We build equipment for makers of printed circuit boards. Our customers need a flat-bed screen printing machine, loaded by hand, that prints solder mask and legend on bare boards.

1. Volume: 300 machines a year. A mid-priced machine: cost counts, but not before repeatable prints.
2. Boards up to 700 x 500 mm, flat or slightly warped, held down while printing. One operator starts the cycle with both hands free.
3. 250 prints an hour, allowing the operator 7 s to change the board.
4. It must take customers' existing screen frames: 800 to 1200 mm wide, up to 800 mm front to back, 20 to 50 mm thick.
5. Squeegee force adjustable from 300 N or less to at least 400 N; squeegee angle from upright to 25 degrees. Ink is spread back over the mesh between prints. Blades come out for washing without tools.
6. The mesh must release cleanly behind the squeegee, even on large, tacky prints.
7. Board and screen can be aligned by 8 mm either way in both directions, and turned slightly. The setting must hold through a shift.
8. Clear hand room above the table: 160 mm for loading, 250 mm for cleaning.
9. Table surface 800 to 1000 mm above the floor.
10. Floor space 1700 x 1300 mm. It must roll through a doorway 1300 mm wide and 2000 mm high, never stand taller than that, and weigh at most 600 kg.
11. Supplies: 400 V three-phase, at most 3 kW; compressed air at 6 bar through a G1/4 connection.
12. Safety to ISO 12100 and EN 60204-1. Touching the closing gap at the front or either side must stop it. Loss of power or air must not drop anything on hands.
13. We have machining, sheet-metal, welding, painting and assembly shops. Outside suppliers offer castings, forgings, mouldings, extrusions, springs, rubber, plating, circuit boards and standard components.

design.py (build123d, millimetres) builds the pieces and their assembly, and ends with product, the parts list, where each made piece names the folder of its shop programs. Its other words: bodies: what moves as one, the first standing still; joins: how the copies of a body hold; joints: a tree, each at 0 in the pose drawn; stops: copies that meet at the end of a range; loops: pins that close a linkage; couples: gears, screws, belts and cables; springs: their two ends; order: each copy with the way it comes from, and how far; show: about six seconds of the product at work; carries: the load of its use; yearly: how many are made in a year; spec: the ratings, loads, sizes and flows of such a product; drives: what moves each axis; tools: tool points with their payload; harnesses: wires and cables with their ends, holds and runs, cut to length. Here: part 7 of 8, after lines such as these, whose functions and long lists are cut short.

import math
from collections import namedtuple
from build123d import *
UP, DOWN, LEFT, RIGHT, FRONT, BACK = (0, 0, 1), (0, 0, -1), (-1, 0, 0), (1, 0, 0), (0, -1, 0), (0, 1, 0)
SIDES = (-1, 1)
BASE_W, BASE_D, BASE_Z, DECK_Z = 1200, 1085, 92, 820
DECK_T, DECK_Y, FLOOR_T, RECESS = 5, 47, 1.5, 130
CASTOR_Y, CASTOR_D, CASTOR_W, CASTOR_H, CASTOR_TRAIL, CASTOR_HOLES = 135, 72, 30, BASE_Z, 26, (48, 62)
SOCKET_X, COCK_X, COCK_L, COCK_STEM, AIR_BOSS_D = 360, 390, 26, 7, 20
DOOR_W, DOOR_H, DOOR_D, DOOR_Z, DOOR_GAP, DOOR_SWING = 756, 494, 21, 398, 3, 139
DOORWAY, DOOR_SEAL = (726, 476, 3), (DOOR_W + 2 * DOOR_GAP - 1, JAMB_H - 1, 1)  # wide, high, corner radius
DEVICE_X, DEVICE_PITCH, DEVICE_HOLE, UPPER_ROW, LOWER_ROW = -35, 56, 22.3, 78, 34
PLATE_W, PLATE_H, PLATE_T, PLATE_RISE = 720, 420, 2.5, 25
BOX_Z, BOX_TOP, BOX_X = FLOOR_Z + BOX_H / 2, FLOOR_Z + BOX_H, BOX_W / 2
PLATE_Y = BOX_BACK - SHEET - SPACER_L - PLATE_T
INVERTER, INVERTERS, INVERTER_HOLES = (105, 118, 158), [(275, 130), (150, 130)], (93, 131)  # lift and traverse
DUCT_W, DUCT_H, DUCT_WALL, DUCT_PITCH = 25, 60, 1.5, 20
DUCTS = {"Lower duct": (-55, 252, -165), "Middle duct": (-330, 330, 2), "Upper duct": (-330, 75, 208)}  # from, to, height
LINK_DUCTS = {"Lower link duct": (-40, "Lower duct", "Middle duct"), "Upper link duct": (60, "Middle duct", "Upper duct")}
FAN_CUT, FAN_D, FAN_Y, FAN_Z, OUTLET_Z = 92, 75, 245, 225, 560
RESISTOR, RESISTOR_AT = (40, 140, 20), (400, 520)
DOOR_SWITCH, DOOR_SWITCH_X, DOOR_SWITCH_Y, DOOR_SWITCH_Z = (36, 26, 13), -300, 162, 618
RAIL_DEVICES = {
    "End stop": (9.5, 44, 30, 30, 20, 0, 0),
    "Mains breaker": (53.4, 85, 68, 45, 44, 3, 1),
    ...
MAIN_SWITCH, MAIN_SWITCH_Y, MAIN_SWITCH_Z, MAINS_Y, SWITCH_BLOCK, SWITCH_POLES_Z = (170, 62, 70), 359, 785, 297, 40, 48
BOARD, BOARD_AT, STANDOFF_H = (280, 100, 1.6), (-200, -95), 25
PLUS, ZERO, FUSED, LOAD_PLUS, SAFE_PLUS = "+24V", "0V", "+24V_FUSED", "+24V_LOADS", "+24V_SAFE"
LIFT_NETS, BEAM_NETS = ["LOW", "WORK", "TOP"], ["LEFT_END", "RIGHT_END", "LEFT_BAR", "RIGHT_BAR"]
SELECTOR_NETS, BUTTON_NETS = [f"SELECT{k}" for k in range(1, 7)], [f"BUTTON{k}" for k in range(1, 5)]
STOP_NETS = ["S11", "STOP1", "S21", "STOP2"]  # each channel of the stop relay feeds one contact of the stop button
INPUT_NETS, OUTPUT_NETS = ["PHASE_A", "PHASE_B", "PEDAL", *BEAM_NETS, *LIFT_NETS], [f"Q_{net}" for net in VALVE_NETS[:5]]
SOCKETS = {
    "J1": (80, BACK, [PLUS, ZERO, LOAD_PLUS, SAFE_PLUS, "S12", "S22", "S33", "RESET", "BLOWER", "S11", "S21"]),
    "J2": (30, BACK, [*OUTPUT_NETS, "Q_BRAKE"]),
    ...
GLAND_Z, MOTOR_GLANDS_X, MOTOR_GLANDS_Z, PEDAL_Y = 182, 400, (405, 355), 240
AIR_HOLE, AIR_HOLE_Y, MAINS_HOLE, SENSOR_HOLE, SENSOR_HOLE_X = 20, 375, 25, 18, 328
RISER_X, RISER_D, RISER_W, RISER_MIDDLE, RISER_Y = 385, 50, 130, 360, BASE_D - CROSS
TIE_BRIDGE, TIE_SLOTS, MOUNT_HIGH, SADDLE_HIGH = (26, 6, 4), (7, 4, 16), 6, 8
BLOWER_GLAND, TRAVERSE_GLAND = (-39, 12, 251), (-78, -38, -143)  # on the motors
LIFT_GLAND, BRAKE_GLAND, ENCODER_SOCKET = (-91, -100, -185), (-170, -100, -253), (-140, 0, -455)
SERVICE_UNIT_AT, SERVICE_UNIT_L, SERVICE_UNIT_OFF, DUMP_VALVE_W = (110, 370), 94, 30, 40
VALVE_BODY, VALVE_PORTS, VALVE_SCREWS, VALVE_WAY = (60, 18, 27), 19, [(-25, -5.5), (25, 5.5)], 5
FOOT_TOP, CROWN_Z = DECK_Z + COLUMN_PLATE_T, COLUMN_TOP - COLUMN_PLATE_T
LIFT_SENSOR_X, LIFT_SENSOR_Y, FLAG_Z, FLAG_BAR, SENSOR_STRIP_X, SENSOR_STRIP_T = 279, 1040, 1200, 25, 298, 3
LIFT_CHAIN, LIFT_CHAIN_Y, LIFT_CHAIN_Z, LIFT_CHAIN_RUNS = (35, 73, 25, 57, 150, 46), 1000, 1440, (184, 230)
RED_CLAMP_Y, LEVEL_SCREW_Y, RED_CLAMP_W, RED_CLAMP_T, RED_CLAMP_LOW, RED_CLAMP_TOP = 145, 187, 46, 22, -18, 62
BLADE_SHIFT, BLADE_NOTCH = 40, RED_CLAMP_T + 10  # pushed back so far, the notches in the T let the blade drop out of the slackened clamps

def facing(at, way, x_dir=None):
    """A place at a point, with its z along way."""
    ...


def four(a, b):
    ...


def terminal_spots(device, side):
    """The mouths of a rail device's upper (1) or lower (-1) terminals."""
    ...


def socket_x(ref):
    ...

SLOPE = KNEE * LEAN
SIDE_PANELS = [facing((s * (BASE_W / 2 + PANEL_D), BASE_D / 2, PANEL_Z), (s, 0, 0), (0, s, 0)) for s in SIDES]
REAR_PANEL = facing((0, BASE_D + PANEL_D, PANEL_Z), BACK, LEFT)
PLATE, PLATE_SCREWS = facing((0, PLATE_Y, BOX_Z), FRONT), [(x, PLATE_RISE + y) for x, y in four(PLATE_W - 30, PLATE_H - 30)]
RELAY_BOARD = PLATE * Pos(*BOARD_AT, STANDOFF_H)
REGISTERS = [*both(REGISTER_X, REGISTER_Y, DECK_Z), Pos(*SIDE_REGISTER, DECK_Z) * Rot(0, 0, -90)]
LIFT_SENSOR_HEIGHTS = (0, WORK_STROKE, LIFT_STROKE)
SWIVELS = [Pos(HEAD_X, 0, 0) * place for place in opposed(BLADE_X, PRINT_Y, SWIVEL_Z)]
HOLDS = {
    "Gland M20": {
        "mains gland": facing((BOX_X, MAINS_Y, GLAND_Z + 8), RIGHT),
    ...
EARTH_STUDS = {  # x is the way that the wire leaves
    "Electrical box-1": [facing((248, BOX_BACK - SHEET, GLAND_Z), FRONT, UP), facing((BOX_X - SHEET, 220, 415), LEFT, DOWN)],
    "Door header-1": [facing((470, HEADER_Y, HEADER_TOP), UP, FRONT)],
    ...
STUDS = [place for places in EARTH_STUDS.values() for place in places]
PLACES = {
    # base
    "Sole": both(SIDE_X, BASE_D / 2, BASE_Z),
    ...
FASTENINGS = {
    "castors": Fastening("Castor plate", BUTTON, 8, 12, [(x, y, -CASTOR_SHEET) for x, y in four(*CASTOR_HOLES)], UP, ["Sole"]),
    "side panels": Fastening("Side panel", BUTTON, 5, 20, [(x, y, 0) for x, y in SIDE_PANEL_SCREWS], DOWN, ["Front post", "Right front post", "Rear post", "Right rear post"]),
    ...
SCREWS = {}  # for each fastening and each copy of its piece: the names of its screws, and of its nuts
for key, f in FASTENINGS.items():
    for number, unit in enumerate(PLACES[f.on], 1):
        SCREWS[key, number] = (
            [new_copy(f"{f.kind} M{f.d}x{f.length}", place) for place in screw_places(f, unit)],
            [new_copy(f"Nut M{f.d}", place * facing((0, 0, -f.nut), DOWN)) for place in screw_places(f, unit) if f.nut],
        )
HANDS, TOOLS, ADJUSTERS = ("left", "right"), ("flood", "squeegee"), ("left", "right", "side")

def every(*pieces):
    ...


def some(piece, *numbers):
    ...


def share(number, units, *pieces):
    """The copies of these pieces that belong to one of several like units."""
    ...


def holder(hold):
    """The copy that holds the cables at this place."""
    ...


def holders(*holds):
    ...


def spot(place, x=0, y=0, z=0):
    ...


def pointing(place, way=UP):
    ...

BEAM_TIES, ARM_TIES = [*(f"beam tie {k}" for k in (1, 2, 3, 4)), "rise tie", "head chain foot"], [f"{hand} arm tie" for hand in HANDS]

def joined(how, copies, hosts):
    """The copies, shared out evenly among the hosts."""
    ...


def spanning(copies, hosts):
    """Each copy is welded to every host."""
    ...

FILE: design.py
FRONT_POSTS, REAR_POSTS, TOP_RAILS = (every(piece, f"Right {piece.lower()}") for piece in ("Front post", "Rear post", "Top rail"))
UPRIGHTS, ARMS, JAMBS = every("Left upright", "Right upright"), every("Left arm", "Right arm"), every("Lock jamb", "Hinge jamb")
TABLE_FILLING = every("Table long edge", "Table side edge", "Table core")
STUCK_ON = {
    "Electrical box-1": ["mains tie", "panel tie", "door switch tie", "roof tie", "pedal tie 1", "pedal tie 2", "air tie 1", "air tie 2", "air tie 3"],
    "Door header-1": ["regulator tie", "console tie", "speed tie"],
    "Console-1": ["apron tie 1", "apron tie 2"],
    "Right upright-1": ["column tie 1", "column tie 2", "column tie 3"],
    "Right end block-1": ["bar sensor tie"],
    "Blade cylinder-1": ["cylinder tie 3", "cylinder tie 4"],
}
JOINS = [
    *(join for posts in (FRONT_POSTS, REAR_POSTS) for bars in (every("Sole"), TOP_RAILS, every("Lower rail")) for join in joined("weld", bars, posts)),
    *joined("weld", every("Front cap", "Rear cap"), FRONT_POSTS + REAR_POSTS),
    *joined("weld", every("Lower rail"), every("Sole")),
    *spanning(every("Front sill", "Door header"), FRONT_POSTS),
    *spanning(some("Cross tube", 1, 5), REAR_POSTS),
    *spanning(every("Blower bearer"), every("Lower rail")),
    *spanning([*some("Cross tube", 2, 3, 4), "Deck-1"], TOP_RAILS),
    *spanning(some("Cross tube", 2, 3, 4, 5), ["Deck-1"]),
    *spanning(every("Column bearer"), ["Deck-1", *some("Cross tube", 4, 5)]),
    *spanning(["Cross tube-1", *every("Front sill", "Electrical box", "Air plate")], ["Floor-1"]),
    *spanning(["Air boss-1", *JAMBS], ["Front sill-1"]),
    *joined("weld", JAMBS, FRONT_POSTS),
    *spanning(["Door frame-1"], ["Electrical box-1", *JAMBS]),
    *joined("weld", every("Spacer"), every("Side panel", "Rear panel", "Electrical box")),
    *joined("weld", every("Earth stud"), [host for host, places in EARTH_STUDS.items() for _ in places]),
    *spanning(every("Column foot", "Column crown", "Column sill", "Column strip"), UPRIGHTS),
    *spanning(every("Idler pin", "Idler toe"), ["Idler slide-1"]),
    *joined("weld", every("Column sill", "Column strip", "Sensor strip"), every("Column foot", "Column crown", "Right upright")),
    *joined("glue", every("Counter window", "Gauge dial", "Door magnet", "Door seal"), every("Counter", "Gauge case", "Door", "Door frame")),
    *(join for host, ties in STUCK_ON.items() for join in joined("glue", holders(*ties), [host])),
    *(join for face in every("Table plate", "Table skin") for join in joined("glue", TABLE_FILLING, [face])),
    ["Hand rest-1", "Table skin-1", "glue"],
    *joined("clamp", every("End stop"), every("DIN rail")),
    *joined("clamp", every("Hose clip"), every("Hose cuff")),
    *joined("snap", every("Rocker case", "Counter"), ["Console-1"]),
    *joined("snap", every("Filter fan", "Outlet filter"), ["Electrical box-1"]),
    *([f"{duct} cover-1", f"{duct}-1", "snap"] for duct in (*DUCTS, *LINK_DUCTS)),
    ["Grease plug-1", "Beam cover-1", "snap"],
    *joined("snap", every("Idler circlip", "Depth circlip"), every("Idler pin", "Depth knob")),
    *joined("press", every("Hose cuff"), every("Suction spigot", "Vacuum valve")),
    *joined("press", every("Hinge nut"), every("Hinge jamb", "Door")),
    *(join for piece in ("Peel bush", "Arm dowel", "Stop pin") for join in joined("press", every(piece), ARMS)),
    *(
        join
        for piece, host in (
            ("Gauge pointer", "Gauge case"), ("Speed knob", "Potentiometer shaft"), ("Register pin", "Register slider"), ("Lift bush", "Bush housing"),
            ("Nut bearing inner", "Nut sleeve"), ("Idler bearing outer", "Idler pulley"), ("Head bush", "Head"), ("Angle pin", "Swivel"), ("Tube plug", "Safety tube"),
        )
        for join in joined("press", every(piece), every(host))
    ),
]

# Order of assembly


def go(way, length):
    return [round(v * length, 3) + 0 for v in way]


def first(copy):
    return [{"put": [copy]}]


def put(copies, way, travel=100):
    return [{"put": copies, "from": list(way), "travel": travel}]


def singly(copies, way, travel=100):
    return [step for copy in copies for step in put([copy], way, travel)]


def units(pieces, way, travel=60):
    """The parts of each bought unit go in together."""
    return [step for parts in zip(*map(every, pieces)) for step in put(list(parts), way, travel)]


def led(copies, *path, **words):
    return [{"put": copies, "path": list(path), **words}]


def built(name, steps, *path, **words):
    """A group that is built aside, and then led into its place."""
    return [{"group": name, "steps": steps}, *led([f"@{name}"], *path, **words)]


def screwed(key, *numbers, then=(), nut_path=()):
    """A fastening's screws and nuts, on all copies of its piece or on these; then: the screws' further way out."""
    f, steps = FASTENINGS[key], []
    for number in numbers or range(1, len(PLACES[f.on]) + 1):
        (screws, nuts), way = SCREWS[key, number], pointing(PLACES[f.on][number - 1], f.way)
        steps += led(screws, go(way, -f.length - f.sunk - 2), *then)
        if nuts:
            steps += led(nuts, *(nut_path or [go(way, f.length + 2)]))
    return steps


def saddles(*holds, then=()):
    steps = []
    for hold in holds:
        steps += led([holder(hold)], go(pointing(HOLDS["Tie saddle"][hold]), 12), *then)
        steps += screwed("saddles", list(HOLDS["Tie saddle"]).index(hold) + 1, then=then)
    return steps


def gland_nuts(*holds):
    return [copy.replace("Gland", "Gland nut") for copy in holders(*holds)]


BY_DOOR, BY_REAR, OVER_BOX = go(FRONT, 400), go(BACK, 750), (go(UP, 12), go(BACK, 900))
PAST_LEFT_JAMB, PAST_RIGHT_JAMB, UNDER_TUBES = (go(RIGHT, 80), BY_DOOR), (go(LEFT, 80), BY_DOOR), (go(DOWN, 100), BY_REAR)


def side_frame_steps(k):
    bars = [f"Lower rail-{k}", FRONT_POSTS[k - 1], REAR_POSTS[k - 1], TOP_RAILS[k - 1]]
    return first(f"Sole-{k}") + singly(bars, (SIDES[k - 1], 0, 0)) + put(share(k, 2, "Front cap", "Rear cap"), UP)


def base_steps():
    steps = side_frame_steps(1) + put(every("Front sill", "Door header", "Blower bearer", "Cross tube"), RIGHT)
    steps += built("right side frame", side_frame_steps(2), go(RIGHT, 100)) + put(["Floor-1"], BACK, 1000)
    box = first("Electrical box-1") + put([*share(4, 4, "Spacer"), *some("Earth stud", 1, 2)], FRONT, 250) + put(["Door frame-1"], FRONT)
    steps += built("electrical box", box, go(FRONT, 500))
    steps += put(["Lock jamb-1"], FRONT, 200) + built("hinge jamb", first("Hinge jamb-1") + put(share(1, 2, "Hinge nut"), BACK), go(FRONT, 200))
    steps += put(["Air boss-1", "Earth stud-3"], FRONT, 200) + led(["Air plate-1"], go(UP, 10), go(LEFT, 300))
    steps += built("deck", first("Deck-1") + put(["Earth stud-4", *every("Column bearer")], DOWN), go(UP, 100))
    steps += units(["Levelling foot", "Foot stud"], DOWN) + units(["Castor plate", "Castor fork", "Castor wheel"], DOWN)
    for k, (x, y) in enumerate(four(*CASTOR_HOLES)):
        steps += led([SCREWS["castors", number][0][k] for number in (1, 2, 3, 4)], go(DOWN, 13), [2 * x, 2 * y, 0])
    steps += put(["Pedal socket-1"], FRONT, 150) + units(["Air cock", "Air cock lever"], FRONT, 150) + put(["Air plug-1"], FRONT, 150)
    steps += led(["Air fitting-1"], go(BACK, 12), go(DOWN, 80)) + put(["Air grommet-1"], DOWN) + put(["Deck grommet-1"], UP)
    return steps + put(["Mains grommet-1"], RIGHT) + led(["Mains grommet-2"], go(LEFT, 40), go(DOWN, 70), BY_REAR)


def electrical_plate_steps():
    threaded_on = sorted(((place.position.X, copy) for device in RAIL_DEVICES for place, copy in zip(PLACES[device], every(device))), reverse=True)
    steps = first("Mounting plate-1") + put(every("DIN rail"), FRONT) + screwed("DIN rails") + singly([copy for _, copy in threaded_on], LEFT, PLATE_W)
    steps += put(every("Inverter", "Standoff"), FRONT) + screwed("inverters") + put(["Relay board-1"], FRONT) + screwed("relay board")
    return steps + [step for duct in (*DUCTS, *LINK_DUCTS) for step in put(every(duct), FRONT) + screwed(duct)]


def cabinet_steps():
    rear_glands = [f"{name} gland" for name in ("blower", "valve", "sensor", "encoder", "brake", "beam", "lift", "traverse")]
    steps = put(holders("mains gland", "mains tie"), RIGHT, 750) + led(holders(*rear_glands, "air tie 1", "air tie 2", "air tie 3"), BY_REAR)
    steps += led(holders("panel gland", "speed gland"), *OVER_BOX)
    steps += led(holders("pedal gland", "pedal tie 1", "pedal tie 2"), go(UP, 25), *PAST_RIGHT_JAMB) + led(holders(*STUCK_ON["Door header-1"]), go(UP, 12), BY_DOOR)
    steps += led(holders("panel tie"), go(RIGHT, 12), *PAST_LEFT_JAMB) + led(holders("door switch tie"), go(FRONT, 12), *PAST_LEFT_JAMB)
    steps += led(holders("roof tie"), go(DOWN, 60), *PAST_LEFT_JAMB)
    steps += led(gland_nuts("mains gland"), go(LEFT, 10), *PAST_RIGHT_JAMB) + led(gland_nuts(*rear_glands[-2:]), go(FRONT, 10), *PAST_RIGHT_JAMB)
    steps += led(gland_nuts(*rear_glands[:-2]), BY_DOOR) + led(gland_nuts("speed gland"), go(DOWN, 20), BY_DOOR)
    steps += led(gland_nuts("panel gland"), go(DOWN, 20), *PAST_LEFT_JAMB) + put(gland_nuts("pedal gland"), DOWN)
    steps += put(["Filter fan-1"], LEFT, 250) + put(["Outlet filter-1"], RIGHT, 250)
    steps += led(["Brake resistor-1"], go(FRONT, 25), *PAST_RIGHT_JAMB) + screwed("resistor", then=(go(FRONT, 18), *PAST_RIGHT_JAMB), nut_path=[BY_REAR])
    steps += built("electrical plate", electrical_plate_steps(), BY_DOOR) + screwed("mounting plate")
    return steps + units(["Main switch case", "Main switch handle"], RIGHT) + screwed("main switch")

def air_steps():
    vacuum = first("Vacuum filter-1") + singly(["Vacuum valve-1", "Hose cuff-2", "Hose clip-2"], UP) + put(some("Hose fitting", 13, 14), LEFT) + put(["Relief valve-1"], RIGHT)
    service = first("Air service unit-1") + singly(["Dump valve-1", "Air fitting-2"], BACK) + put(["Air fitting-3"], FRONT)
    valves = first("Valve manifold-1") + put(every("Solenoid valve"), LEFT) + screwed("valves") + put(some("Hose fitting", *range(1, 13)), LEFT)
    valves += put(some("Air fitting", 7, 8, 9, 10), UP) + put(some("Silencer", 1, 2), BACK) + put([*some("Silencer", 3, 4), "Manifold plug-1"], FRONT)
    steps = led(every("Blower mount"), go(UP, 40), BY_REAR) + put(every("Mount nut"), DOWN, 60)
    blower = first("Blower-1") + built("vacuum filter", vacuum, go(BACK, 100)) + put(["Exhaust silencer-1"], BACK, 250)  # screwed in on the bench, where the filter can swing round
    steps += built("blower", blower, BY_REAR)
    for screw, (x, _, _) in zip(SCREWS["blower", 1][0], FASTENINGS["blower"].seats):
        steps += led([screw], go(UP, 18), [x, 0, 0], BY_REAR)
    steps += built("service unit", service, go(LEFT, 300)) + screwed("service unit", then=[go(LEFT, 300)])
    return steps + built("valves", valves, go(LEFT, 300)) + screwed("manifold", then=[BY_REAR])


def riser_steps():
    steps = saddles("lift tie", "lock tie 1", "lock tie 2", then=UNDER_TUBES)
    steps += led(["Cable riser-1"], go(UP, 3), go(BACK, 200), turn={"at": spot(PLACES["Cable riser"][0], -RISER_W / 2), "axis": list(FRONT), "angle": 35})
    steps += screwed("riser head", then=(go(DOWN, 100), go(FRONT, 40), go(RIGHT, 300)))
    return steps + screwed("riser foot", then=(go(UP, 3), go(FRONT, 20), go(RIGHT, 300)), nut_path=[go(DOWN, 100)])


def console_steps():
    out, inward = pointing(SLOPE), pointing(SLOPE, DOWN)
    steps = first("Console-1") + put(["Earth stud-5", *holders(*STUCK_ON["Console-1"])], BACK, 200) + put(["Fascia-1"], out, 60) + screwed("fascia")
    for parts in (["Selector bezel", "Selector handle"], ["Button bezel", "Button cap"], ["Emergency stop collar", "Emergency stop head"], ["Rocker case", "Rocker"], ["Counter", "Counter window"]):
        steps += units(parts, out)
    steps += singly(every("Contact block", "Stop contact block"), inward, 20) + units(["Potentiometer", "Potentiometer shaft"], inward, 30)
    steps += put(every("Potentiometer nut"), out) + put(every("Speed knob"), out) + put(every("Regulator"), BACK, 60) + put(every("Regulator ring"), FRONT)
    steps += units(["Gauge case", "Gauge dial", "Gauge pointer"], FRONT) + put(every("Gauge ring"), BACK, 60) + put(every("Gauge fitting"), BACK, 60)
    steps += led(some("Air fitting", 4, 6), go(RIGHT, 12), go(BACK, 200)) + led(["Air fitting-5", "Supply tee-1"], go(LEFT, 12), go(BACK, 200))
    steps += put(some("Hose fitting", 15, 16), BACK, 200)
    return built("console", steps, go(FRONT, 200)) + screwed("console top") + screwed("console bottom")


def column_steps():
    out = go(BACK, 300)
    sleeve = first("Nut sleeve-1") + put(["Bearing cap-1"], DOWN, 220) + put(share(2, 2, "Nut bearing inner", "Nut bearing outer"), DOWN, 220)
    sleeve += put(share(1, 2, "Nut bearing inner", "Nut bearing outer"), DOWN, 220) + put(["Sleeve lock nut-1"], DOWN, 200) + put(["Sleeve key-1"], RIGHT)
    sleeve += put(["Bearing housing-1"], DOWN, 220) + screwed("bearing cap")
    slide = first("Cross plate-1") + put(every("Bush housing", "Rod block"), FRONT) + screwed("cross plate") + screwed("rod block")
    for piece in ("Lift bush", "Bush retainer"):
        slide += put(some(piece, 1, 3), DOWN) + put(some(piece, 2, 4), UP)
    slide += screwed("bush retainers") + put(some("Grease nipple", 1, 2), BACK)
    slide += put(["Lift bracket-1"], LEFT) + put(["Lift bracket-2"], RIGHT) + screwed("lift brackets")
    column = first("Column foot-1") + put(UPRIGHTS, UP) + put(["Column crown-1"], UP) + put(every("Column sill", "Column strip"), FRONT)
    column += led(["Sensor strip-1"], go(LEFT, 60), out) + led(holders(*STUCK_ON["Right upright-1"]), go(LEFT, 100), out) + saddles("upright tie", "lift chain foot")
    column += led(some("Stop post", 1, 2), go(UP, 25), out) + led(every("Landing stop"), go(UP, 25), out)
    column += led(some("Stop post", 3, 4), go(DOWN, 25), out) + led(every("Lift buffer"), go(DOWN, 25), out)
    column += put(["Lift chain end-1"], RIGHT) + screwed("lift chain end", nut_path=(go(LEFT, 20), go(DOWN, 150), go(LEFT, 80), out))
    column += led(["Pilot ring-1"], go(UP, 40), out) + built("nut bearing", sleeve, go(UP, 150), out) + screwed("bearing housing", then=(go(UP, 120), out))
    steps = built("column", column, go(UP, 300)) + put(SCREWS["column", 1][0], UP, 47)
    steps += led(every("Lift motor case", "Lift motor shaft"), go(DOWN, 130), BY_REAR) + screwed("lift motor", then=(go(UP, 120), out))
    steps += led(every("Ball nut", "Lift rod"), go(UP, 370), out) + screwed("ball nut", then=(go(UP, 500), out))
    steps += led(["Grease nipple-3", "Rod key-1"], go(RIGHT, 20), out) + built("lift slide", slide, go(UP, 60), out)
    for k, hand in enumerate(HANDS, 1):
        shaft = first(f"Lift shaft-{k}") + put([f"Shaft cap-{k}"], UP) + screwed("lift shafts", k)
        steps += built(f"{hand} lift shaft", shaft, go(UP, 900)) + screwed("shaft caps", k)
    steps += led(["Rod lock nut-1"], go(UP, 20), out) + put(["Rod set screw-1"], FRONT)
    steps += led(every("Lift sensor"), go(LEFT, 45), out) + put(["Lift flag-1"], BACK) + screwed("lift flag")
    return steps + put(every("Column cover"), FRONT) + screwed("column covers") + put(every("Beam pad"), FRONT) + screwed("bracket pads")


def table_steps():
    steps = put(every("Pad shim", "Lock shim"), UP) + put(every("Table pad", "Lock pad"), UP) + screwed("table pads") + screwed("lock pads")
    for k, (name, unit) in enumerate(zip(ADJUSTERS, REGISTERS), 1):
        fore, aft = pointing(unit, FRONT), pointing(unit, BACK)
        slider = first(f"Register slider-{k}") + put([f"Register pin-{k}"], UP) + put([f"Register spring-{k}"], aft)
        register = first(f"Register guide-{k}") + built(f"{name} slider", slider, go(UP, 60)) + put([f"Register screw-{k}"], fore) + put([f"Register nut-{k}"], aft)
        register += put([f"Register knob-{k}"], fore) + screwed("register knobs", k) + put([f"Knob set screw-{k}"], DOWN)
        steps += built(f"{name} register", register, go(UP, 100)) + screwed("register guides", k)
    table = first("Table plate-1") + singly([*TABLE_FILLING, "Table skin-1"], UP) + put(["Hand rest-1"], FRONT) + put(["Suction spigot-1"], DOWN) + screwed("spigot")
    for k, hand in enumerate(HANDS, 1):
        table += built(f"{hand} keeper", first(f"Keeper-{k}") + put([f"Lock disc-{k}"], UP) + put([f"Draw stud-{k}"], DOWN), go(DOWN, 100)) + screwed("keepers", k)
    steps += built("table", table + singly(["Hose cuff-1", "Hose clip-1"], DOWN), go(UP, 100), go(FRONT, 900))
    for k, fittings, way in ((1, every("Air tee"), LEFT), (2, every("Air elbow"), RIGHT)):
        steps += led(share(k, 2, "Lock cylinder", "Lock piston"), go(DOWN, 90), go(way, 450)) + screwed("lock cylinders", k, then=(go(DOWN, 40), go(way, 450)))
        steps += [step for nut in share(k, 2, "Draw nut") for step in led([nut], go(DOWN, 40), go(way, 450))]
        steps += led(fittings, go(way, 12), go(DOWN, 90), go(way, 450))
    return steps


def beam_steps():
    idler = first("Idler pulley-1") + put(share(1, 2, "Idler bearing inner", "Idler bearing outer"), BACK) + put(share(2, 2, "Idler bearing inner", "Idler bearing outer"), FRONT)
    out = go(FRONT, 100)
    idler = first("Idler slide-1") + put(every("Idler pin", "Idler toe"), FRONT) + built("idler pulley", idler, out) + put(["Idler circlip-1"], FRONT)
    beam = first("Beam-1") + put(every("Traverse rail"), FRONT) + screwed("traverse rails")
    for k, way in enumerate(2 * (LEFT, RIGHT), 1):  # the nipples are screwed in off the rail, where they can swing round
        beam += built(f"runner {k}", first(f"Runner block-{k}") + put([f"Angled nipple-{k}"], way), go(way, 700))
    beam += units(["Traverse motor case", "Traverse motor shaft"], BACK, 100) + screwed("traverse motor") + singly(every("Drive pulley", "Pulley washer"), FRONT) + screwed("drive pulley")
    beam += built("idler", idler, out) + put(every("Slide washer"), FRONT) + screwed("idler slide") + [{"put": ["Traverse belt-1"], "in_place": "wound"}]
    beam += built("tensioner", first("Tension lug-1") + screwed("tension screw"), out) + screwed("tension lug", then=[out])
    beam += led(["Belt clamp-1"], go(UP, 5), out) + led(["Belt plate-1"], out) + screwed("belt plate", then=[out])
    saddle = first("Saddle-1") + put(share(1, 2, "Carriage buffer"), LEFT) + put(share(2, 2, "Carriage buffer"), RIGHT)
    beam += built("saddle", saddle, out) + screwed("saddle") + screwed("belt clamp") + put(["Sensor rail-1"], FRONT) + screwed("sensor rail")
    for k, (hand, s) in enumerate(zip(HANDS, SIDES), 1):
        end = first(f"{hand.title()} end block-1") + put([f"Stop block-{k}"], (-s, 0, 0)) + screwed("stop blocks", k) + put(share(k, 2, "End buffer"), (-s, 0, 0))
        sensor = first(f"Sensor holder-{k}") + put([f"Stroke sensor-{k}"], FRONT) + screwed("stroke sensors", k) + put(share(k, 2, "Holder knob", "Holder knob stud"), FRONT)
        beam += built(f"{hand} stroke sensor", sensor, [s * 500, 0, 0]) + built(f"{hand} end block", end, [s * 100, 0, 0]) + screwed(f"{hand} end block")
    beam += built("right cover", first("Right beam cover-1") + put(["Cover splice-1"], BACK) + screwed("right splice"), out) + screwed("right cover")
    beam += put(["Beam cover-1"], FRONT) + screwed("left cover") + screwed("left splice") + put(["Grease plug-1"], FRONT) + saddles(*BEAM_TIES)
    beam += put(holders("bar sensor tie"), RIGHT) + put(["Sensor box-1"], BACK) + screwed("sensor box") + put(["Head chain-1"], UP) + screwed("head chain")
    chain = first("Chain bracket-1") + singly(["Earth stud-7", "Earth nut-7", "Lift chain-1"], LEFT) + screwed("lift chain")
    return built("beam", beam, go(FRONT, 1200)) + screwed("beam pads") + built("lift chain", chain, go(UP, 600)) + screwed("chain bracket")


def screen_holder_steps():
    steps = first("Tie bar-1")
    for k, (hand, s, ears) in enumerate(zip(HANDS, SIDES, ("Pivot ear", "Slotted ear")), 1):
        side = first(f"{hand.title()} member-1") + put(every(ears), (s, 0, 0)) + screwed(f"{ears.lower()}s") + put([f"Hanger-{k}"], (s, 0, 0))
        side += put(share(k, 2, "Thrust washer", "Wave washer"), (s, 0, 0))
        side += [step for n in (2 * k - 1, 2 * k) for step in put([f"Peel pivot-{n}"], pointing(PLACES["Peel pivot"][n - 1]))]
        steps += built(f"{hand} member", side + put(share(k, 2, "Peel post"), UP), go(DOWN, 200))
    steps += put(["Tie bar-2"], UP) + screwed("tie bars") + screwed("rail stops") + put(every("Clamp rail"), DOWN) + put(every("Rail lug", "Mirrored rail lug"), UP)
    steps += screwed("rail lugs") + screwed("mirrored rail lugs") + put(every("Lock wheel"), UP) + units(["Rail knob", "Rail knob stud"], UP) + units(["Frame knob", "Frame knob stud"], UP)
    for k, (hand, s) in enumerate(zip(HANDS, SIDES), 1):
        out, inward = (s, 0, 0), (-s, 0, 0)
        arm = first(ARMS[k - 1]) + put(some("Peel bush", 4 * k - 3, 4 * k - 1), DOWN) + put(some("Peel bush", 4 * k - 2, 4 * k), UP)
        arm += put(share(k, 2, "Arm dowel"), BACK) + put(share(k, 2, "Stop pin", "Sensor pad"), out) + put([f"Safety sensor-{k}"], out) + screwed("safety sensors", k)
        arm += put(share(k, 2, "Short cylinder", "Short piston"), UP) + screwed("short cylinders", k) + put(share(k, 4, "Throttle elbow"), out)
        arm += put([f"Peel stud-{k}"], DOWN) + saddles(f"{hand} arm tie")
        steps += built(f"{hand} arm", arm, go(UP, 200)) + screwed("peel studs", k) + put(share(k, 2, "Stop nut"), UP)
        steps += put(share(k, 2, "Stop lock nut"), UP) + put(share(k, 2, "Link spacer"), out)
        bar = first(f"Side bar-{k}") + put(share(k, 2, "Front link", "Rear link"), inward) + put(share(k, 2, "Lower pivot"), inward)
        steps += built(f"{hand} side bar", bar, go(out, 100)) + put(share(k, 2, "Upper pivot"), out)
    steps += put(["Safety tube-1"], FRONT) + screwed("safety tube") + put(["Tube plug-1"], LEFT) + put(["Tube plug-2"], RIGHT)
    return built("screen holder", steps, go(FRONT, 900)) + screwed("left arm") + screwed("right arm")


def head_steps():
    head = first("Head-1") + put(some("Head bush", 1, 3, 5, 7), DOWN) + put(some("Head bush", 2, 4, 6, 8), UP)
    for k, tool in enumerate(TOOLS, 1):
        cylinder = [{"put": share(k, 2, "Blade cylinder", "Blade piston")}, *put(share(k + 2, 4, "Throttle elbow"), (SIDES[k - 1], 0, 0))]
        cylinder += put(holders(*STUCK_ON["Blade cylinder-1"]), BACK) if tool == "flood" else []
        head += built(f"{tool} cylinder", cylinder + put([f"Depth stud-{k}"], UP), go(UP, 250))
    head += screwed("blade cylinders")
    for k, tool in enumerate(TOOLS, 1):
        ends = ((2 * k - 1, FRONT), (2 * k, BACK))
        bar = first(f"Swivel-{k}") + put([f"Angle pin-{k}"], pointing(SWIVELS[k - 1], FRONT))
        bar += [step for n, way in ends for step in singly(share(n, 4, "Rod shoe", "Angle washer", "Angle screw"), way)]
        bar += put(share(k, 2, "Guide rod"), UP) + put([f"Blade bar-{k}"], DOWN) + screwed("bar seats", k) + screwed("blade bars", k)
        for n, way in ends:
            bar += put([f"Blade clamp-{n}"], way, 120) + put(share(n, 4, "Blade knob", "Blade knob stud"), UP)
            bar += put([f"Level block-{n}"], way) + put([f"Level lock nut-{n}"], UP) + put(share(n, 4, "Level knob", "Level knob stud"), UP)
        bridge = first(f"Bridge-{k}") + put([f"Depth knob-{k}"], UP) + put([f"Depth circlip-{k}"], DOWN)
        head += built(f"{tool} bar", bar, go(DOWN, 500)) + built(f"{tool} bridge", bridge, go(UP, 100)) + screwed("bridges", k) + put([f"Depth lock nut-{k}"], UP)
    plate = first("Carriage plate-1") + put(["Stroke flag-1"], FRONT) + screwed("stroke flag")
    head += built("carriage plate", plate, go(BACK, 100)) + screwed("head") + put(["Chain mast-1"], BACK) + screwed("chain mast")
    steps = built("print head", head, go(FRONT, 30), go(UP, 900))
    for s in SIDES:
        screws = [screw for screw, seat in zip(SCREWS["carriage plate", 1][0], FASTENINGS["carriage plate"].seats) if s * seat[0] > 0]
        steps += led(screws, go(FRONT, 60), [s * 300, 0, 0], go(UP, 700))
    beside_mast = (go(LEFT, 60), go(UP, 400))
    steps += led(["Head chain end-1"], *beside_mast) + screwed("head chain end", then=beside_mast, nut_path=[go(UP, 400)])
    to_left, to_right = ((go(BACK, BLADE_SHIFT), go(DOWN, 2 - RED_CLAMP_LOW), go(way, 100), go(UP, 100), go(FRONT, 900)) for way in (LEFT, RIGHT))  # as at each wash-up
    squeegee = first("Squeegee holder-1") + put(["Squeegee-1"], DOWN) + screwed("squeegee")
    return steps + led(["Flood blade-1"], *to_left) + built("squeegee blade", squeegee, *to_right)


def closing_steps():
    steps = led(["Earth nut-2"], go(LEFT, 12), *PAST_RIGHT_JAMB)
    steps += [step for k in (1, 3, 4, 5) for step in led([f"Earth nut-{k}"], go(pointing(STUDS[k - 1]), 12))]
    steps += singly([f"{duct} cover-1" for duct in (*DUCTS, *LINK_DUCTS)], FRONT, 400)
    steps += built("door switch", first("Switch bracket-1") + put(["Door switch-1"], FRONT) + screwed("door switch"), go(DOWN, 15), go(FRONT, 250))
    steps += screwed("switch bracket", then=(go(DOWN, 48), BY_DOOR), nut_path=OVER_BOX)
    steps += put(["Column back-1"], BACK) + screwed("column back")
    for k, (panel, place) in enumerate(zip(every("Side panel", "Rear panel"), (*SIDE_PANELS, REAR_PANEL)), 1):
        steps += built(f"panel {k}", first(panel) + put(share(k, 4, "Spacer"), pointing(place, DOWN)), go(pointing(place), 100))
    door = first("Door-1") + put(["Earth stud-6", "Door magnet-1", *share(2, 2, "Hinge nut")], BACK) + units(["Lock case", "Lock button", "Lock handle"], FRONT)
    door += singly(["Lock nut-1", "Lock tongue-1", "Earth nut-6"], BACK) + screwed("lock tongue")
    steps += screwed("side panels") + screwed("rear panel") + put(["Door seal-1"], FRONT, 200)
    steps += built("door", door, go(RIGHT, 35), go(FRONT, 200), turn={"at": [-DOORWAY[0] / 2, RECESS, DOOR_Z], "axis": list(DOWN), "angle": 3})
    return steps + units(["Hinge frame leaf", "Hinge door leaf"], FRONT) + screwed("frame leaves") + screwed("door leaves")


ORDER = [*base_steps(), *cabinet_steps(), *air_steps(), *riser_steps(), *console_steps(), *column_steps(), *table_steps(), *beam_steps(), *screen_holder_steps(), *head_steps(), *closing_steps()]

# Supplies: 400 V three-phase, 6 A, through the main switch and a C10 breaker; 230 V, 1 A, through a C4 breaker to the 24 V 5 A supply;
#   24 V through F1 (1 A) to panel, sensors and fan, and through F2 (2.5 A) and safety relay 1 to valves, brake and contactor K3.
# Lift motor: contactors K1 and K2, inverter 1, "Lift motor"; its brake: relay 7, "Brake"; its encoder: J9, "Encoder".
# Traverse motor: K1 and K2, inverter 2, "Beam lines". Blower: K1 and K2, its breaker, K3, "Blower". Fan: J7, "Fan".
# Six valves: relays 1 to 6, J8, "Valves". Lift sensors: J13, "Lift sensors". Stroke and safety bar sensors: J12, "Beam lines".
# Pedal: J10, "Pedal". Panel and stop button: J5, "Panel". Door switch: J6, "Door switch". Dump valve: J8, "Valves".
# Safety relay 1 stops all: its channels run from S11 and S21 through the stop button and the door switch, to S12 and S22.
#   It drops K1, K2, the brake and the dump valve; the blade cylinders' end locks keep raised blades up without air.
# Safety relay 2 reads the two bar sensors, and leaves mains and air on. Tripped, it breaks the lift's DOWN and the traverse's enable,
#   and feeds the brake's relay from UP alone, so that the beam can only rise. The controller reads the same sensors, raises the beam
#   at once, and keeps the peel where it is; the reset button frees the rest when the bar has fallen back.

HARNESSES = []
HOSE_6, HOSE_8 = {"kind": "black PU hose 6x4", "d": 6}, {"kind": "black PU hose 8x5", "d": 8}
PHASES, MOTOR_CORES, EARTH = ("brown", "black", "grey"), "UVW", "green-yellow"
TIE_HEIGHT = {"Tie mount": MOUNT_HIGH, "Tie saddle": SADDLE_HIGH, "Floor": TIE_BRIDGE[2], "Cable riser": TIE_BRIDGE[2], "Chain bracket": 0, "Chain mast": 0}
FITTING_L, ELBOW_MOUTH = 17, (21, 0, 14)


def place_of(copy):
    piece, number = copy.rsplit("-", 1)
    return PLACES[piece][int(number) - 1]


def end_on(copy, by, at, out, along=None, **words):
    """A harness's end, given in its piece's own coordinates."""
    place = place_of(copy)
    return {"on": copy, "by": by, "at": spot(place, *at), "out": pointing(place, out), **({"row": pointing(place, along)} if along else {}), **words}


def plug(ref):
    return {"board": "Relay board-1", "ref": ref, "out": pointing(RELAY_BOARD, SOCKETS[ref][1]), "fitted_in_place": True, "keyed": "coding keys"}


def terminals(copy, side, numbers):
    """These of a rail device's upper (1) or lower (-1) terminals."""
    mouths = {str(k): terminal_spots(copy.rsplit("-", 1)[0], side)[k - 1] for k in numbers}
    middle = [sum(v) / len(mouths) for v in zip(*mouths.values())]
    return end_on(copy, "ferrule", middle, (0, side, 0), RIGHT, pins={k: spot(place_of(copy), *at) for k, at in mouths.items()})


def inverter(number, x, z, side=-1, pitch=7):
    return end_on(f"Inverter-{number}", "ferrule", (x, side * INVERTER[1] / 2, z), (0, side, 0), RIGHT, pitch=pitch)


def fitting(copy, at=(0, 0, FITTING_L), out=UP):
    return end_on(copy, "fitting", at, out)


def elbow(copy, side=1):
    return fitting(copy, (side * ELBOW_MOUTH[0], *ELBOW_MOUTH[1:]), (side, 0, 0))


def earth_ring(number):
    return end_on(f"Earth stud-{number}", "ring M6", (0, 0, 1), RIGHT, UP)


def fork(x, y, z, along):
    return {"at": [x, y, z], "along": list(along)}


def held(d, *names):
    """The glands and ties of these names, round a bundle of this size."""
    holds = {}
    for name in names:
        piece = next(piece for piece in HOLDS if name in HOLDS[piece])
        place = HOLDS[piece][name]
        if piece in TIE_HEIGHT:
            holds[name] = {"tie": holder(name), "at": spot(place, z=TIE_HEIGHT[piece] + d / 2 + 0.2), "along": pointing(place, RIGHT)}
        else:
            holds[name] = {"by": holder(name), "at": spot(place, z=14), "along": pointing(place)}
    return holds


def own_gland(copy, at, way):
    place = place_of(copy) * facing(at, way)
    return {"by": copy, "at": spot(place, z=10), "along": pointing(place)}


def dressed(*via):
    return {"via": list(via), "dressed": True}


def tied(*via):
    return {"via": list(via), "cover": "ties"}


def cable(kind, d, start, end, nets, colours, amps, first_pin=1):
    return {"kind": kind, "d": d, "from": start, "to": end, "cores": [[net, str(k + first_pin), str(k + 1), colour, amps] for k, (net, colour) in enumerate(zip(nets, colours))]}


def motor_cable(kind, d, start, end, motor, amps):
    return cable(kind, d, start, end, [*(f"{motor}_{core}" for core in MOTOR_CORES), "PE"], (*PHASES, EARTH), amps)


def sensor_lead(start, end, net, first_pin=1):
    return cable("3x0.14 cable", 3.5, start, end, (FUSED, ZERO, net), ("brown", "blue", "black"), 0.02, first_pin)


def hoses(size, *pairs):
    return [{**size, "from": start, "to": end} for start, end in pairs]


def harness(name, ends, holds, runs, wires=(), cables=(), after="@print head"):
    """Runs name ends, holds and the points between them; the free lengths come from CUT_LENGTHS, in turn."""
    lengths, laid = iter(CUT_LENGTHS.get(name, ())), []
    for run in runs:
        run = dict(run) if isinstance(run, dict) else {"via": run}
        run["via"] = [item for stop in run["via"][:-1] for item in ([stop, 0 if "dressed" in run else next(lengths, 0)] if isinstance(stop, str) else [list(stop)])] + run["via"][-1:]
        laid.append(run)
    HARNESSES.append({"name": name, "after": after, "ends": ends, "holds": holds, "runs": laid, "wires": list(wires), "cables": list(cables)})


CUT_LENGTHS = {  # each free stretch, in the order of the runs
    "Supply cord": [495, 73],
    "Mains": [555, 290, 220],
    "Console earth": [105],
    "Door earth": [270],
    "Blower": [145, 305, 415, 69],
    "Lift motor": [275, 615, 385, 64],
    "Brake resistor": [200],
    "Brake": [100, 150, 262, 460, 58],
    "Encoder": [100, 150, 262, 340],
    "Pedal": [210, 282, 205, 135],
    "Door switch": [175, 230, 120],
    "Fan": [105],
    "Lift sensors": [100, 150, 262, 350, 370, 275, 85, 85, 185],
    "Valves": [100, 305, 125],
    "Panel": [260, 225, 275, 60],
    "Speed knobs": [28, 440, 48, 48, 110, 110],
    "Air inlet": [455, 232, 232, 415],
    "Air feed": [170],
    "Regulator hoses": [125, 120, 125, 710, 30, 135, 180, 109, 145, 195, 302, 81, 140, 315],
    "Left gauge hose": [175],
    "Right gauge hose": [175],
    "Lock hoses": [105, 125, 465, 130, 79, 79],
    "Lock link hoses": [202, 202, 120, 120, 120, 120],
    "Suction hose": [850],
    "Right bar sensor": [180, 165],
    "Beam lines": [
        125, 130, 150, 150, 175, 170, 195, 190, 220, 215, 90, 75, 62, 375, 292, 100, 150, 262, 315, 101, 70, 260, 88, 86, 355, 430, 350,
        282, 290, 91, 241, 133, 150, 213, 259, 940, 29, 150, 100, 375, 65, 180, 140, 232, 256, 170, 40, 40, 281, 30, 371, 130, 271, 310,
        300, 225, 25, 150, 235, 70, 75, 70, 75, 225, 300, 1142, 365, 508, 540, 495, 145, 495, 155,
    ],
}

# In the cabinet


def duct_harness(name, lane, ends, wires):
    """Each end's wires go through the nearest slot of the duct that it faces, and along the ducts at this height over the plate."""
    numbers = {}
    for terminal, pin in (side.split(".") for wire in wires for side in wire[1:3]):
        numbers.setdefault(terminal, set()).add(int(pin))
    ends = {key: terminals(*end, sorted(numbers[key])) if isinstance(end, tuple) else end for key, end in ends.items() if key in numbers}
    levels = sorted(y for _, _, y in DUCTS.values())
    ways = [[(x, DUCTS[lower][2]), (x, DUCTS[upper][2])] for x, lower, upper in LINK_DUCTS.values()]
    for key, end in ends.items():
        x, y, z = (socket_x(key), BOARD_AT[1] + BOARD[1] / 2 + 8, STANDOFF_H + 6) if "ref" in end else spot(PLATE.inverse(), *end["at"])
        s = round(end["out"][2])
        level, slot = next(v for v in levels[::s] if s * (v - y) > 0), DUCT_PITCH * round(x / DUCT_PITCH)
        wall = level - s * (DUCT_W / 2 + 3)
        ways.append([key, spot(PLATE, x, y + s * min(20, 0.55 * abs(wall - y)), z), spot(PLATE, slot, wall, lane), (slot, level)])
    for level in levels:
        stations = sorted({way[k] for way in ways for k in (0, -1) if isinstance(way[k], tuple) and way[k][1] == level})
        ways += [[a, b] for a, b in zip(stations, stations[1:])]
    forks = {}
    for station in sorted({way[k] for way in ways for k in (0, -1) if isinstance(way[k], tuple)}):
        meeting = [way for way in ways if station in (way[0], way[-1])]
        if len(meeting) == 2:  # only a bend
            before, after = (way if way[k] == station else way[::-1] for way, k in zip(meeting, (-1, 0)))
            ways = [way for way in ways if way not in meeting] + [[*before[:-1], spot(PLATE, *station, lane), *after[1:]]]
        else:
            forks[station] = f"fork {len(forks) + 1}"
    runs = []
    for way in ways:
        ducts = [f"{duct}-1" for duct, (_, _, y) in DUCTS.items() if len(way) == 2 and way[0][1] == way[1][1] == y]
        runs.append(dressed(*(forks[stop] if isinstance(stop, tuple) else stop for stop in way)) | ({"in": ducts[0]} if ducts else {}))
    harness(name, ends, {key: fork(*spot(PLATE, *station, lane), RIGHT) for station, key in forks.items()}, runs, wires, after="@electrical plate")


RAIL_ENDS = {
    f"{name} {row_name}": (copy, side)
    for name, copy in {
        "K1": "Contactor-1", "K2": "Contactor-2", "K3": "Contactor-3", "Q1": "Mains breaker-1", "Q2": "Blower breaker-1", "Q3": "Control breaker-1",
        "blower": "Terminal strip-1", "mains": "Terminal strip-2", "earth": "Earth block-1", "supply": "Power supply-1", "plus": "Link block-1",
        "zero": "Link block-2", "safety": "Safety relay-1", "bar": "Safety relay-2", "controller": "Controller-1", "module": "Input module-1",
    }.items()
    for row_name, side in (("upper", 1), ("lower", -1))
}


def from_block(net, block_row, size, amps, *targets):
    return [[net, f"{block_row}.{k}", target, size, amps] for k, target in enumerate(targets, 1)]


POWER_WIRES = [
    *(
        [f"{net}{k}", f"{start}.{k}", f"{end}.{k}", "1.5 mm2 black 600 V", amps]
        for net, start, end, amps in (
            ("L", "mains upper", "Q1 upper", 6), ("FUSED_L", "Q1 lower", "K1 upper", 6), ("BRIDGE_L", "K1 lower", "K2 lower", 6),
            ("SAFE_L", "K2 upper", "inverter 2", 4), ("SAFE_L", "inverter 2", "inverter 1", 3), ("SAFE_L", "K2 upper", "Q2 upper", 2), ("BLOWER_L", "Q2 lower", "K3 upper", 2),
        )
        for k in (1, 2, 3)
    ),
    *([f"BLOWER_{core}", f"K3 lower.{k}", f"blower upper.{k}", "1.5 mm2 black 600 V", 2] for k, core in enumerate(MOTOR_CORES, 1)),
    ["FUSED_L1", "K1 upper.1", "Q3 upper.1", "1.5 mm2 black 600 V", 1],
    ["CONTROL_L", "Q3 lower.1", "supply lower.3", "1.5 mm2 black 600 V", 1],
    ["N", "mains upper.4", "supply lower.2", "1.5 mm2 blue 600 V", 1],
    *from_block("PE", "earth upper", f"1.5 mm2 {EARTH}", 0, "supply lower.1", "inverter 2.4", "inverter 1.4", "blower upper.4", "mains upper.5"),
]
SIGNALS = [
    ("S11", "safety upper.5", "J1.10"), ("S12", "safety upper.6", "J1.5"), ("S21", "safety upper.7", "J1.11"), ("S22", "safety upper.8", "J1.6"),
    *((net, f"controller upper.{k + 4}", f"J3.{k}") for k, net in enumerate(INPUT_NETS, 1)),
    *((net, f"module upper.{k + 1}" if net in SELECTOR_NETS else f"module lower.{k - 5}", f"J4.{k}") for k, net in enumerate(SOCKETS["J4"][2], 1)),
    ("LEFT_BAR", "controller upper.10", "bar upper.6"), ("RIGHT_BAR", "controller upper.11", "bar upper.8"), ("RESET", "K1 upper.4", "bar lower.6"),
    ("UP", "controller lower.3", "bar lower.7"), ("UP", "bar lower.7", "inverter 1.2"), ("SLOW", "controller lower.5", "inverter 1.4"),
    ("DOWN", "controller lower.4", "bar upper.2"), ("SAFE_DOWN", "bar lower.2", "inverter 1.3"), ("ENABLE", "bar lower.3", "inverter 2.6"),
    ("BRAKE_FEED", "bar lower.8", "inverter 1.5"), ("BRAKE_FEED", "bar lower.4", "inverter 1.5"),
    *((net, f"controller lower.{k + 4}", f"inverter 2.{k}") for k, net in enumerate(("PRINT", "RETURN"), 2)),
    *((net, f"controller lower.{k + 7}", f"J2.{k}") for k, net in enumerate(OUTPUT_NETS, 1)),
    ("SAFE", "controller upper.15", "safety lower.4"), ("READY", "controller upper.16", "inverter 1.8"), ("READY2", "inverter 1.7", "inverter 2.5"),
    ("COILS", "safety lower.2", "K1 upper.5"), ("COILS", "K1 upper.5", "K2 upper.5"), ("BLOWER", "J1.9", "K3 upper.5"), ("Q_BRAKE", "J2.6", "inverter 1.6"),
    ("S33", "safety lower.5", "J1.7"), ("RESET", "J1.8", "K1 upper.4"), ("DROPPED", "K1 lower.4", "K2 upper.4"), ("S34", "safety lower.6", "K2 lower.4"),
]
CONTROL_WIRES = [
    *from_block(PLUS, "plus upper", "0.75 mm2 blue", 2.5, "supply upper.2", "safety upper.1", "safety upper.2", "safety upper.4", "controller upper.1", "bar upper.1", "bar upper.3"),
    *from_block(PLUS, "plus lower", "0.75 mm2 blue", 2.5, "controller lower.1", "J1.1", "bar upper.4", "inverter 2.4"),
    *from_block(ZERO, "zero upper", "0.75 mm2 white", 2.5, "supply upper.3", "controller upper.2", "controller upper.4", "module upper.1", "module lower.1", "controller lower.2", "bar lower.1"),
    *from_block(ZERO, "zero lower", "0.75 mm2 white", 2.5, "safety lower.1", "J1.2", "K1 lower.5", "K2 lower.5", "K3 lower.5", "inverter 1.1", "inverter 2.1"),
    [LOAD_PLUS, "safety upper.3", "J1.3", "0.75 mm2 blue", 2.5],
    [SAFE_PLUS, "safety lower.3", "J1.4", "0.75 mm2 blue", 2.5],
    *([*signal, "0.5 mm2 blue", 0.2] for signal in SIGNALS),
]
duct_harness("Cabinet power", 41, RAIL_ENDS | {f"inverter {k}": inverter(k, -30, 70) for k in (1, 2)}, POWER_WIRES)
duct_harness("Cabinet control", 16, RAIL_ENDS | {f"inverter {k}": inverter(k, 27, 62, pitch=5) for k in (1, 2)} | {ref: plug(ref) for ref in ("J1", "J2", "J3", "J4")}, CONTROL_WIRES)

# Mains, earth, motors and brake

MAINS_CORES = (*PHASES, "blue", EARTH)
SWITCH_IN, SWITCH_OUT = (end_on("Main switch case-1", "screw", (s * SWITCH_BLOCK / 2, 0, SWITCH_POLES_Z), (s, 0, 0), BACK, pitch=9) for s in (1, -1))
CORD_X = BASE_W / 2 + SWITCH_POLES_Z
harness(
    "Supply cord",
    {"shop": {"by": "open", "at": [CORD_X, 600, 400], "out": list(UP)}, "switch": SWITCH_IN},
    {"gland": own_gland("Main switch case-1", (MAIN_SWITCH[0] / 2, 0, SWITCH_POLES_Z), RIGHT)},
    [["shop", (CORD_X, 585, 720), "gland", "switch"]],
    cables=[cable("5x1.5 cable", 8.8, "shop", "switch", ("SHOP_L1", "SHOP_L2", "SHOP_L3", "N", "PE"), MAINS_CORES, 6)],
)
harness(
    "Mains",
    {"switch": SWITCH_OUT, "strip": terminals("Terminal strip-2", -1, range(1, 6))},
    held(8.8, "mains tie", "mains gland"),
    [["switch", (605, MAINS_Y, MAIN_SWITCH_Z), (520, MAINS_Y, MAIN_SWITCH_Z), (472, MAINS_Y, 720), (466, MAINS_Y, 510), "mains tie", (495, MAINS_Y, 290), (515, MAINS_Y, 230), "mains gland", (335, MAINS_Y, 210), "strip"]],
    cables=[cable("5x1.5 cable", 8.8, "switch", "strip", ("L1", "L2", "L3", "N", "PE"), MAINS_CORES, 6)],
)
for name, ends, run, after in (
    ("Box earth", (terminals("Earth block-1", -1, [7]), earth_ring(1)), dressed("first", (268, 297, 265), (268, 312, 215), (248, 341, 206), "second"), "@electrical plate"),
    ("Console earth", (earth_ring(3), earth_ring(5)), ["first", (480, 100, 680), "second"], "@console"),
    ("Door earth", (earth_ring(2), earth_ring(6)), ["first", (420, 215, 350), (370, 190, 370), (330, 160, 380), "second"], "@print head"),
):
    harness(name, dict(zip(("first", "second"), ends)), {}, [run], [["PE", "first.7" if "pins" in ends[0] else "first.1", "second.1", f"2.5 mm2 {EARTH} flex"]], after=after)
harness(
    "Blower",
    {"strip": terminals("Terminal strip-1", -1, range(1, 5)), "motor": end_on("Blower-1", "ferrule", (25, *BLOWER_GLAND[1:]), LEFT, BACK, pitch=9)},
    held(8, "blower gland", "blower bridge") | {"gland": own_gland("Blower-1", BLOWER_GLAND, LEFT)},
    [["strip", "blower gland", (250, 430, 172), (140, 480, 162), "blower bridge", (110, 645, 230), (135, 652, 390), "gland", "motor"]],
    cables=[motor_cable("4x1.5 cable", 8, "strip", "motor", "BLOWER", 2)],
)
harness(
    "Lift motor",
    {"inverter": inverter(1, 10, 110), "motor": end_on("Lift motor case-1", "ferrule", (-150, *LIFT_GLAND[1:]), RIGHT, UP, pitch=9)},
    held(8.5, "lift gland", "lift tie") | {"gland": own_gland("Lift motor case-1", LIFT_GLAND, RIGHT)},
    [["inverter", (310, 220, 405), (385, 255, 398), "lift gland", (370, 430, 470), (160, 520, 700), "lift tie", (85, 790, 715), (10, 860, 640), "gland", "motor"]],
    cables=[motor_cable("4x1.5 screened cable", 8.5, "inverter", "motor", "LIFT", 2)],
)
harness(
    "Brake resistor",
    {"inverter": inverter(1, 38, 140), "resistor": end_on("Brake resistor-1", "lead", (0, 8 - RESISTOR[1] / 2, RESISTOR[2]), UP, RIGHT, pitch=4)},
    {},
    [{"via": ["inverter", (335, 195, 440), (390, 255, 450), "resistor"], "cover": "sleeve"}],
    [[net, f"inverter.{k}", f"resistor.{k}", "0.75 mm2 white silicone 600 V", 1] for k, net in enumerate(("LINK_PLUS", "CHOPPER"), 1)],
)
harness(
    "Brake",
    {"J11": plug("J11"), "brake": end_on("Lift motor case-1", "lead", (*BRAKE_GLAND[:2], -205), DOWN, RIGHT)},
    held(5.6, "brake gland", "brake bridge 1", "brake bridge 2") | {"gland": own_gland("Lift motor case-1", BRAKE_GLAND, DOWN)},
    [["J11", "brake gland", "brake bridge 1", "brake bridge 2", (-175, 850, 240), "gland", "brake"]],
    cables=[cable("2x0.75 cable", 5.6, "J11", "brake", SOCKETS["J11"][2], ("brown", "blue"), 1)],
)
harness(
    "Encoder",
    {"J9": plug("J9"), "encoder": end_on("Lift motor case-1", "M12 4", ENCODER_SOCKET, DOWN, RIGHT)},
    held(5.3, "encoder gland", "encoder bridge 1", "encoder bridge 2"),
    [["J9", "encoder gland", "encoder bridge 1", "encoder bridge 2", (-175, 920, 195), "encoder"]],
    cables=[cable("4x0.25 screened cable", 5.3, "J9", "encoder", SOCKETS["J9"][2], ("brown", "white", "blue", "black"), 0.05)],
)

# Sensors, switches, valves and panel

harness(
    "Pedal",
    {"J10": plug("J10"), "socket": end_on("Pedal socket-1", "lead", (0, 0, -10), DOWN, RIGHT)},
    held(5, "pedal tie 1", "pedal tie 2", "pedal gland"),
    [["J10", (-195, 270, 180), "pedal tie 2", "pedal tie 1", (290, PEDAL_Y, 190), (338, PEDAL_Y, 208), "pedal gland", (SOCKET_X, 210, 120), "socket"]],
    cables=[cable("2x0.5 cable", 5, "J10", "socket", SOCKETS["J10"][2], ("brown", "black"), 0.02)],
)
harness(
    "Door switch",
    {"J6": plug("J6"), "switch": end_on("Door switch-1", "lead", (-DOOR_SWITCH[0] / 2, 0, DOOR_SWITCH[2] / 2), LEFT, BACK)},
    held(4.8, "door switch tie", "roof tie"),
    [["J6", (-385, 315, 380), "door switch tie", (-380, 315, 595), "roof tie", "switch"]],
    cables=[cable("4x0.25 cable", 4.8, "J6", "switch", SOCKETS["J6"][2], ("brown", "white", "blue", "black"), 0.05)],
    after="@door switch",
)
harness(
    "Fan",
    {"J7": plug("J7"), "fan": end_on("Filter fan-1", "lead", (0, FAN_D / 2, -35), BACK, UP)},
    {},
    [{"via": ["J7", (-390, 275, 295), "fan"], "cover": "twisted"}],
    [[net, f"J7.{k}", f"fan.{k}", f"AWG22 {colour}", 0.2] for k, (net, colour) in enumerate(zip(SOCKETS["J7"][2], ("red", "black")), 1)],
)
SENSOR_WAY = ["sensor gland", *(f"sensor bridge {k}" for k in (1, 2, 3)), "sensor riser 1", "sensor riser 2", "column tie 1", "column tie 2"]
harness(
    "Lift sensors",
    {"J13": plug("J13"), **{net.lower(): end_on(copy, "lead", (0, 0, 42), UP, RIGHT) for net, copy in zip(LIFT_NETS, every("Lift sensor"))}},
    held(7.5, *SENSOR_WAY) | held(6, "column tie 3") | {f"{name} fork": fork(337, LIFT_CHAIN_Y, FLAG_Z + z - 55, UP) for name, z in zip(("low", "work"), LIFT_SENSOR_HEIGHTS)},
    [
        ["J13", *SENSOR_WAY[:3], (-40, 910, 160), SENSOR_WAY[3], (230, 968, 205), (315, 1015, 320), "sensor riser 1"],
        dressed("sensor riser 1", "sensor riser 2"),
        {"via": ["sensor riser 2", (SENSOR_HOLE_X, LIFT_CHAIN_Y, 800), (SENSOR_HOLE_X, LIFT_CHAIN_Y, FOOT_TOP), "column tie 1"], "cover": "sleeve"},
        dressed("column tie 1", "column tie 2", "low fork", "column tie 3", "work fork"),
        ["low fork", (340, 1022, 1188), "low"],
        ["work fork", (340, 1022, 1388), "work"],
        ["work fork", (340, 1022, 1485), "top"],
    ],
    cables=[sensor_lead("J13", net.lower(), net, 3 * k + 1) for k, net in enumerate(LIFT_NETS)],
)
COILS = {f"valve {k}": end_on(copy, "screw", (VALVE_BODY[0] / 2 + 34, 0, 42), RIGHT, BACK, pitch=3) for k, copy in enumerate(every("Solenoid valve"), 1)}
COIL_FORKS = {f"fork {k}": fork(COILS[f"valve {k}"]["at"][0], COILS[f"valve {k}"]["at"][1] - 20, 225, BACK) for k in (6, 5, 4, 3, 2)}
harness(
    "Valves",
    {"J8": plug("J8"), **COILS, "valve 7": end_on("Dump valve-1", "screw", (-15, -48, DUMP_VALVE_W / 2), LEFT, UP, pitch=3)},
    held(8.2, "valve gland", "valve bridge") | COIL_FORKS,
    [
        {"via": ["J8", "valve gland", (-340, 385, 170), (-440, 395, 162), "valve bridge", "fork 6"], "cover": "braid"},
        *(dressed(f"fork {k + 1}", f"fork {k}") for k in (5, 4, 3, 2)),
        *(dressed(f"fork {max(k, 2)}", (*coil["at"][:2], 225), name) for k, (name, coil) in enumerate(COILS.items(), 1)),
        dressed("fork 6", (-478, 600, 260), (-478, 557, 330), "valve 7"),
    ],
    [[net, f"J8.{k + 1}", f"valve {k // 2 + 1}.{k % 2 + 1}", f"0.5 mm2 {'white' if net == ZERO else 'blue'}", 0.1] for k, net in enumerate(SOCKETS["J8"][2])],
)

def panel_harness():
    """A loom runs along behind the devices; plus and zero are looped from one to the next."""
    devices = [(f"selector {k}", f"Contact block-{k}", 45, [FUSED, net]) for k, net in enumerate(SELECTOR_NETS, 1)]
    devices += [(f"button {k}", f"Contact block-{k + 6}", 45, [FUSED, net]) for k, net in enumerate(BUTTON_NETS, 1)]
    devices += [("reset", "Contact block-11", 45, ["S33", "RESET"]), ("stop", "Stop contact block-1", 45, STOP_NETS)]
    devices += [(f"rocker {k}", f"Rocker case-{k}", 20, [FUSED, net, ZERO]) for k, net in enumerate(("RUN", "Q_BLOWER", "Q_LOCK"), 1)]
    devices += [("counter", "Counter-1", 50, [FUSED, "Q_VACUUM", ZERO])]
    spots = {name: spot(SLOPE.inverse() * place_of(copy))[:2] for name, copy, _, _ in devices}
    devices.sort(key=lambda device: spots[device[0]])
    loom = ((UPPER_ROW + LOWER_ROW) / 2, -85)
    columns = sorted({x for x, _ in spots.values()})[1:]
    forks = {f"fork {k}": fork(*spot(SLOPE, x, *loom), RIGHT) for k, x in enumerate(columns, 1)}
    runs = [tied("J5", (-310, 240, 315), (-410, 238, 375), "panel tie", "panel gland", (-370, 238, 715), (-250, 220, 716), "console tie", "fork 1")]
    runs += [dressed(a, b) for a, b in zip(forks, list(forks)[1:])]
    ends, wires, last = {"J5": plug("J5")}, [], {net: f"J5.{k}" for k, net in enumerate(SOCKETS["J5"][2], 1)}
    for name, copy, depth, nets in devices:
        x, s = spots[name]
        ends[name] = end_on(copy, "solder" if name.startswith("rocker") else "ferrule", (0, 0, -depth), DOWN, RIGHT, pitch=5)
        start = [f"fork {columns.index(x) + 1}"] if x in columns else ["fork 1", spot(SLOPE, x, *loom)]
        runs.append(dressed(*start, spot(SLOPE, x, s, -70), name))
        for k, net in enumerate(nets, 1):
            wires.append([net, last[net], f"{name}.{k}", f"AWG24 {'white' if net == ZERO else 'blue'}", 0.2])
            last[net] = f"{name}.{k}"
    harness("Panel", ends, held(8, "panel tie", "panel gland", "console tie") | forks, runs, wires)


panel_harness()
harness(
    "Speed knobs",
    {
        **{f"inverter {k}": inverter(k, x, PLATE_Y - PEDAL_Y, 1, 5) for k, x in ((1, -44), (2, 44))},
        **{f"knob {k}": end_on(f"Potentiometer-{k}", "lead", (0, 0, -16), DOWN, RIGHT) for k in (1, 2)},
    },
    held(8.2, "speed gland", "speed tie") | {"box fork": fork(212, PEDAL_Y, BOX_TOP - 14, UP), "knob fork": fork(-120, 125, 712.5, BACK)},
    [["box fork", "speed gland", (170, 240, 725), (-70, 235, 716), "speed tie"], dressed("speed tie", "knob fork"), *([f"{near} fork", f"{end} {k}"] for near, end in (("box", "inverter"), ("knob", "knob")) for k in (1, 2))],
    cables=[cable("3x0.14 screened cable", 4, f"inverter {k}", f"knob {k}", [f"{net}{k}" for net in ("REFERENCE", "SPEED", "COMMON")], ("brown", "green", "white"), 0.01) for k in (1, 2)],
)
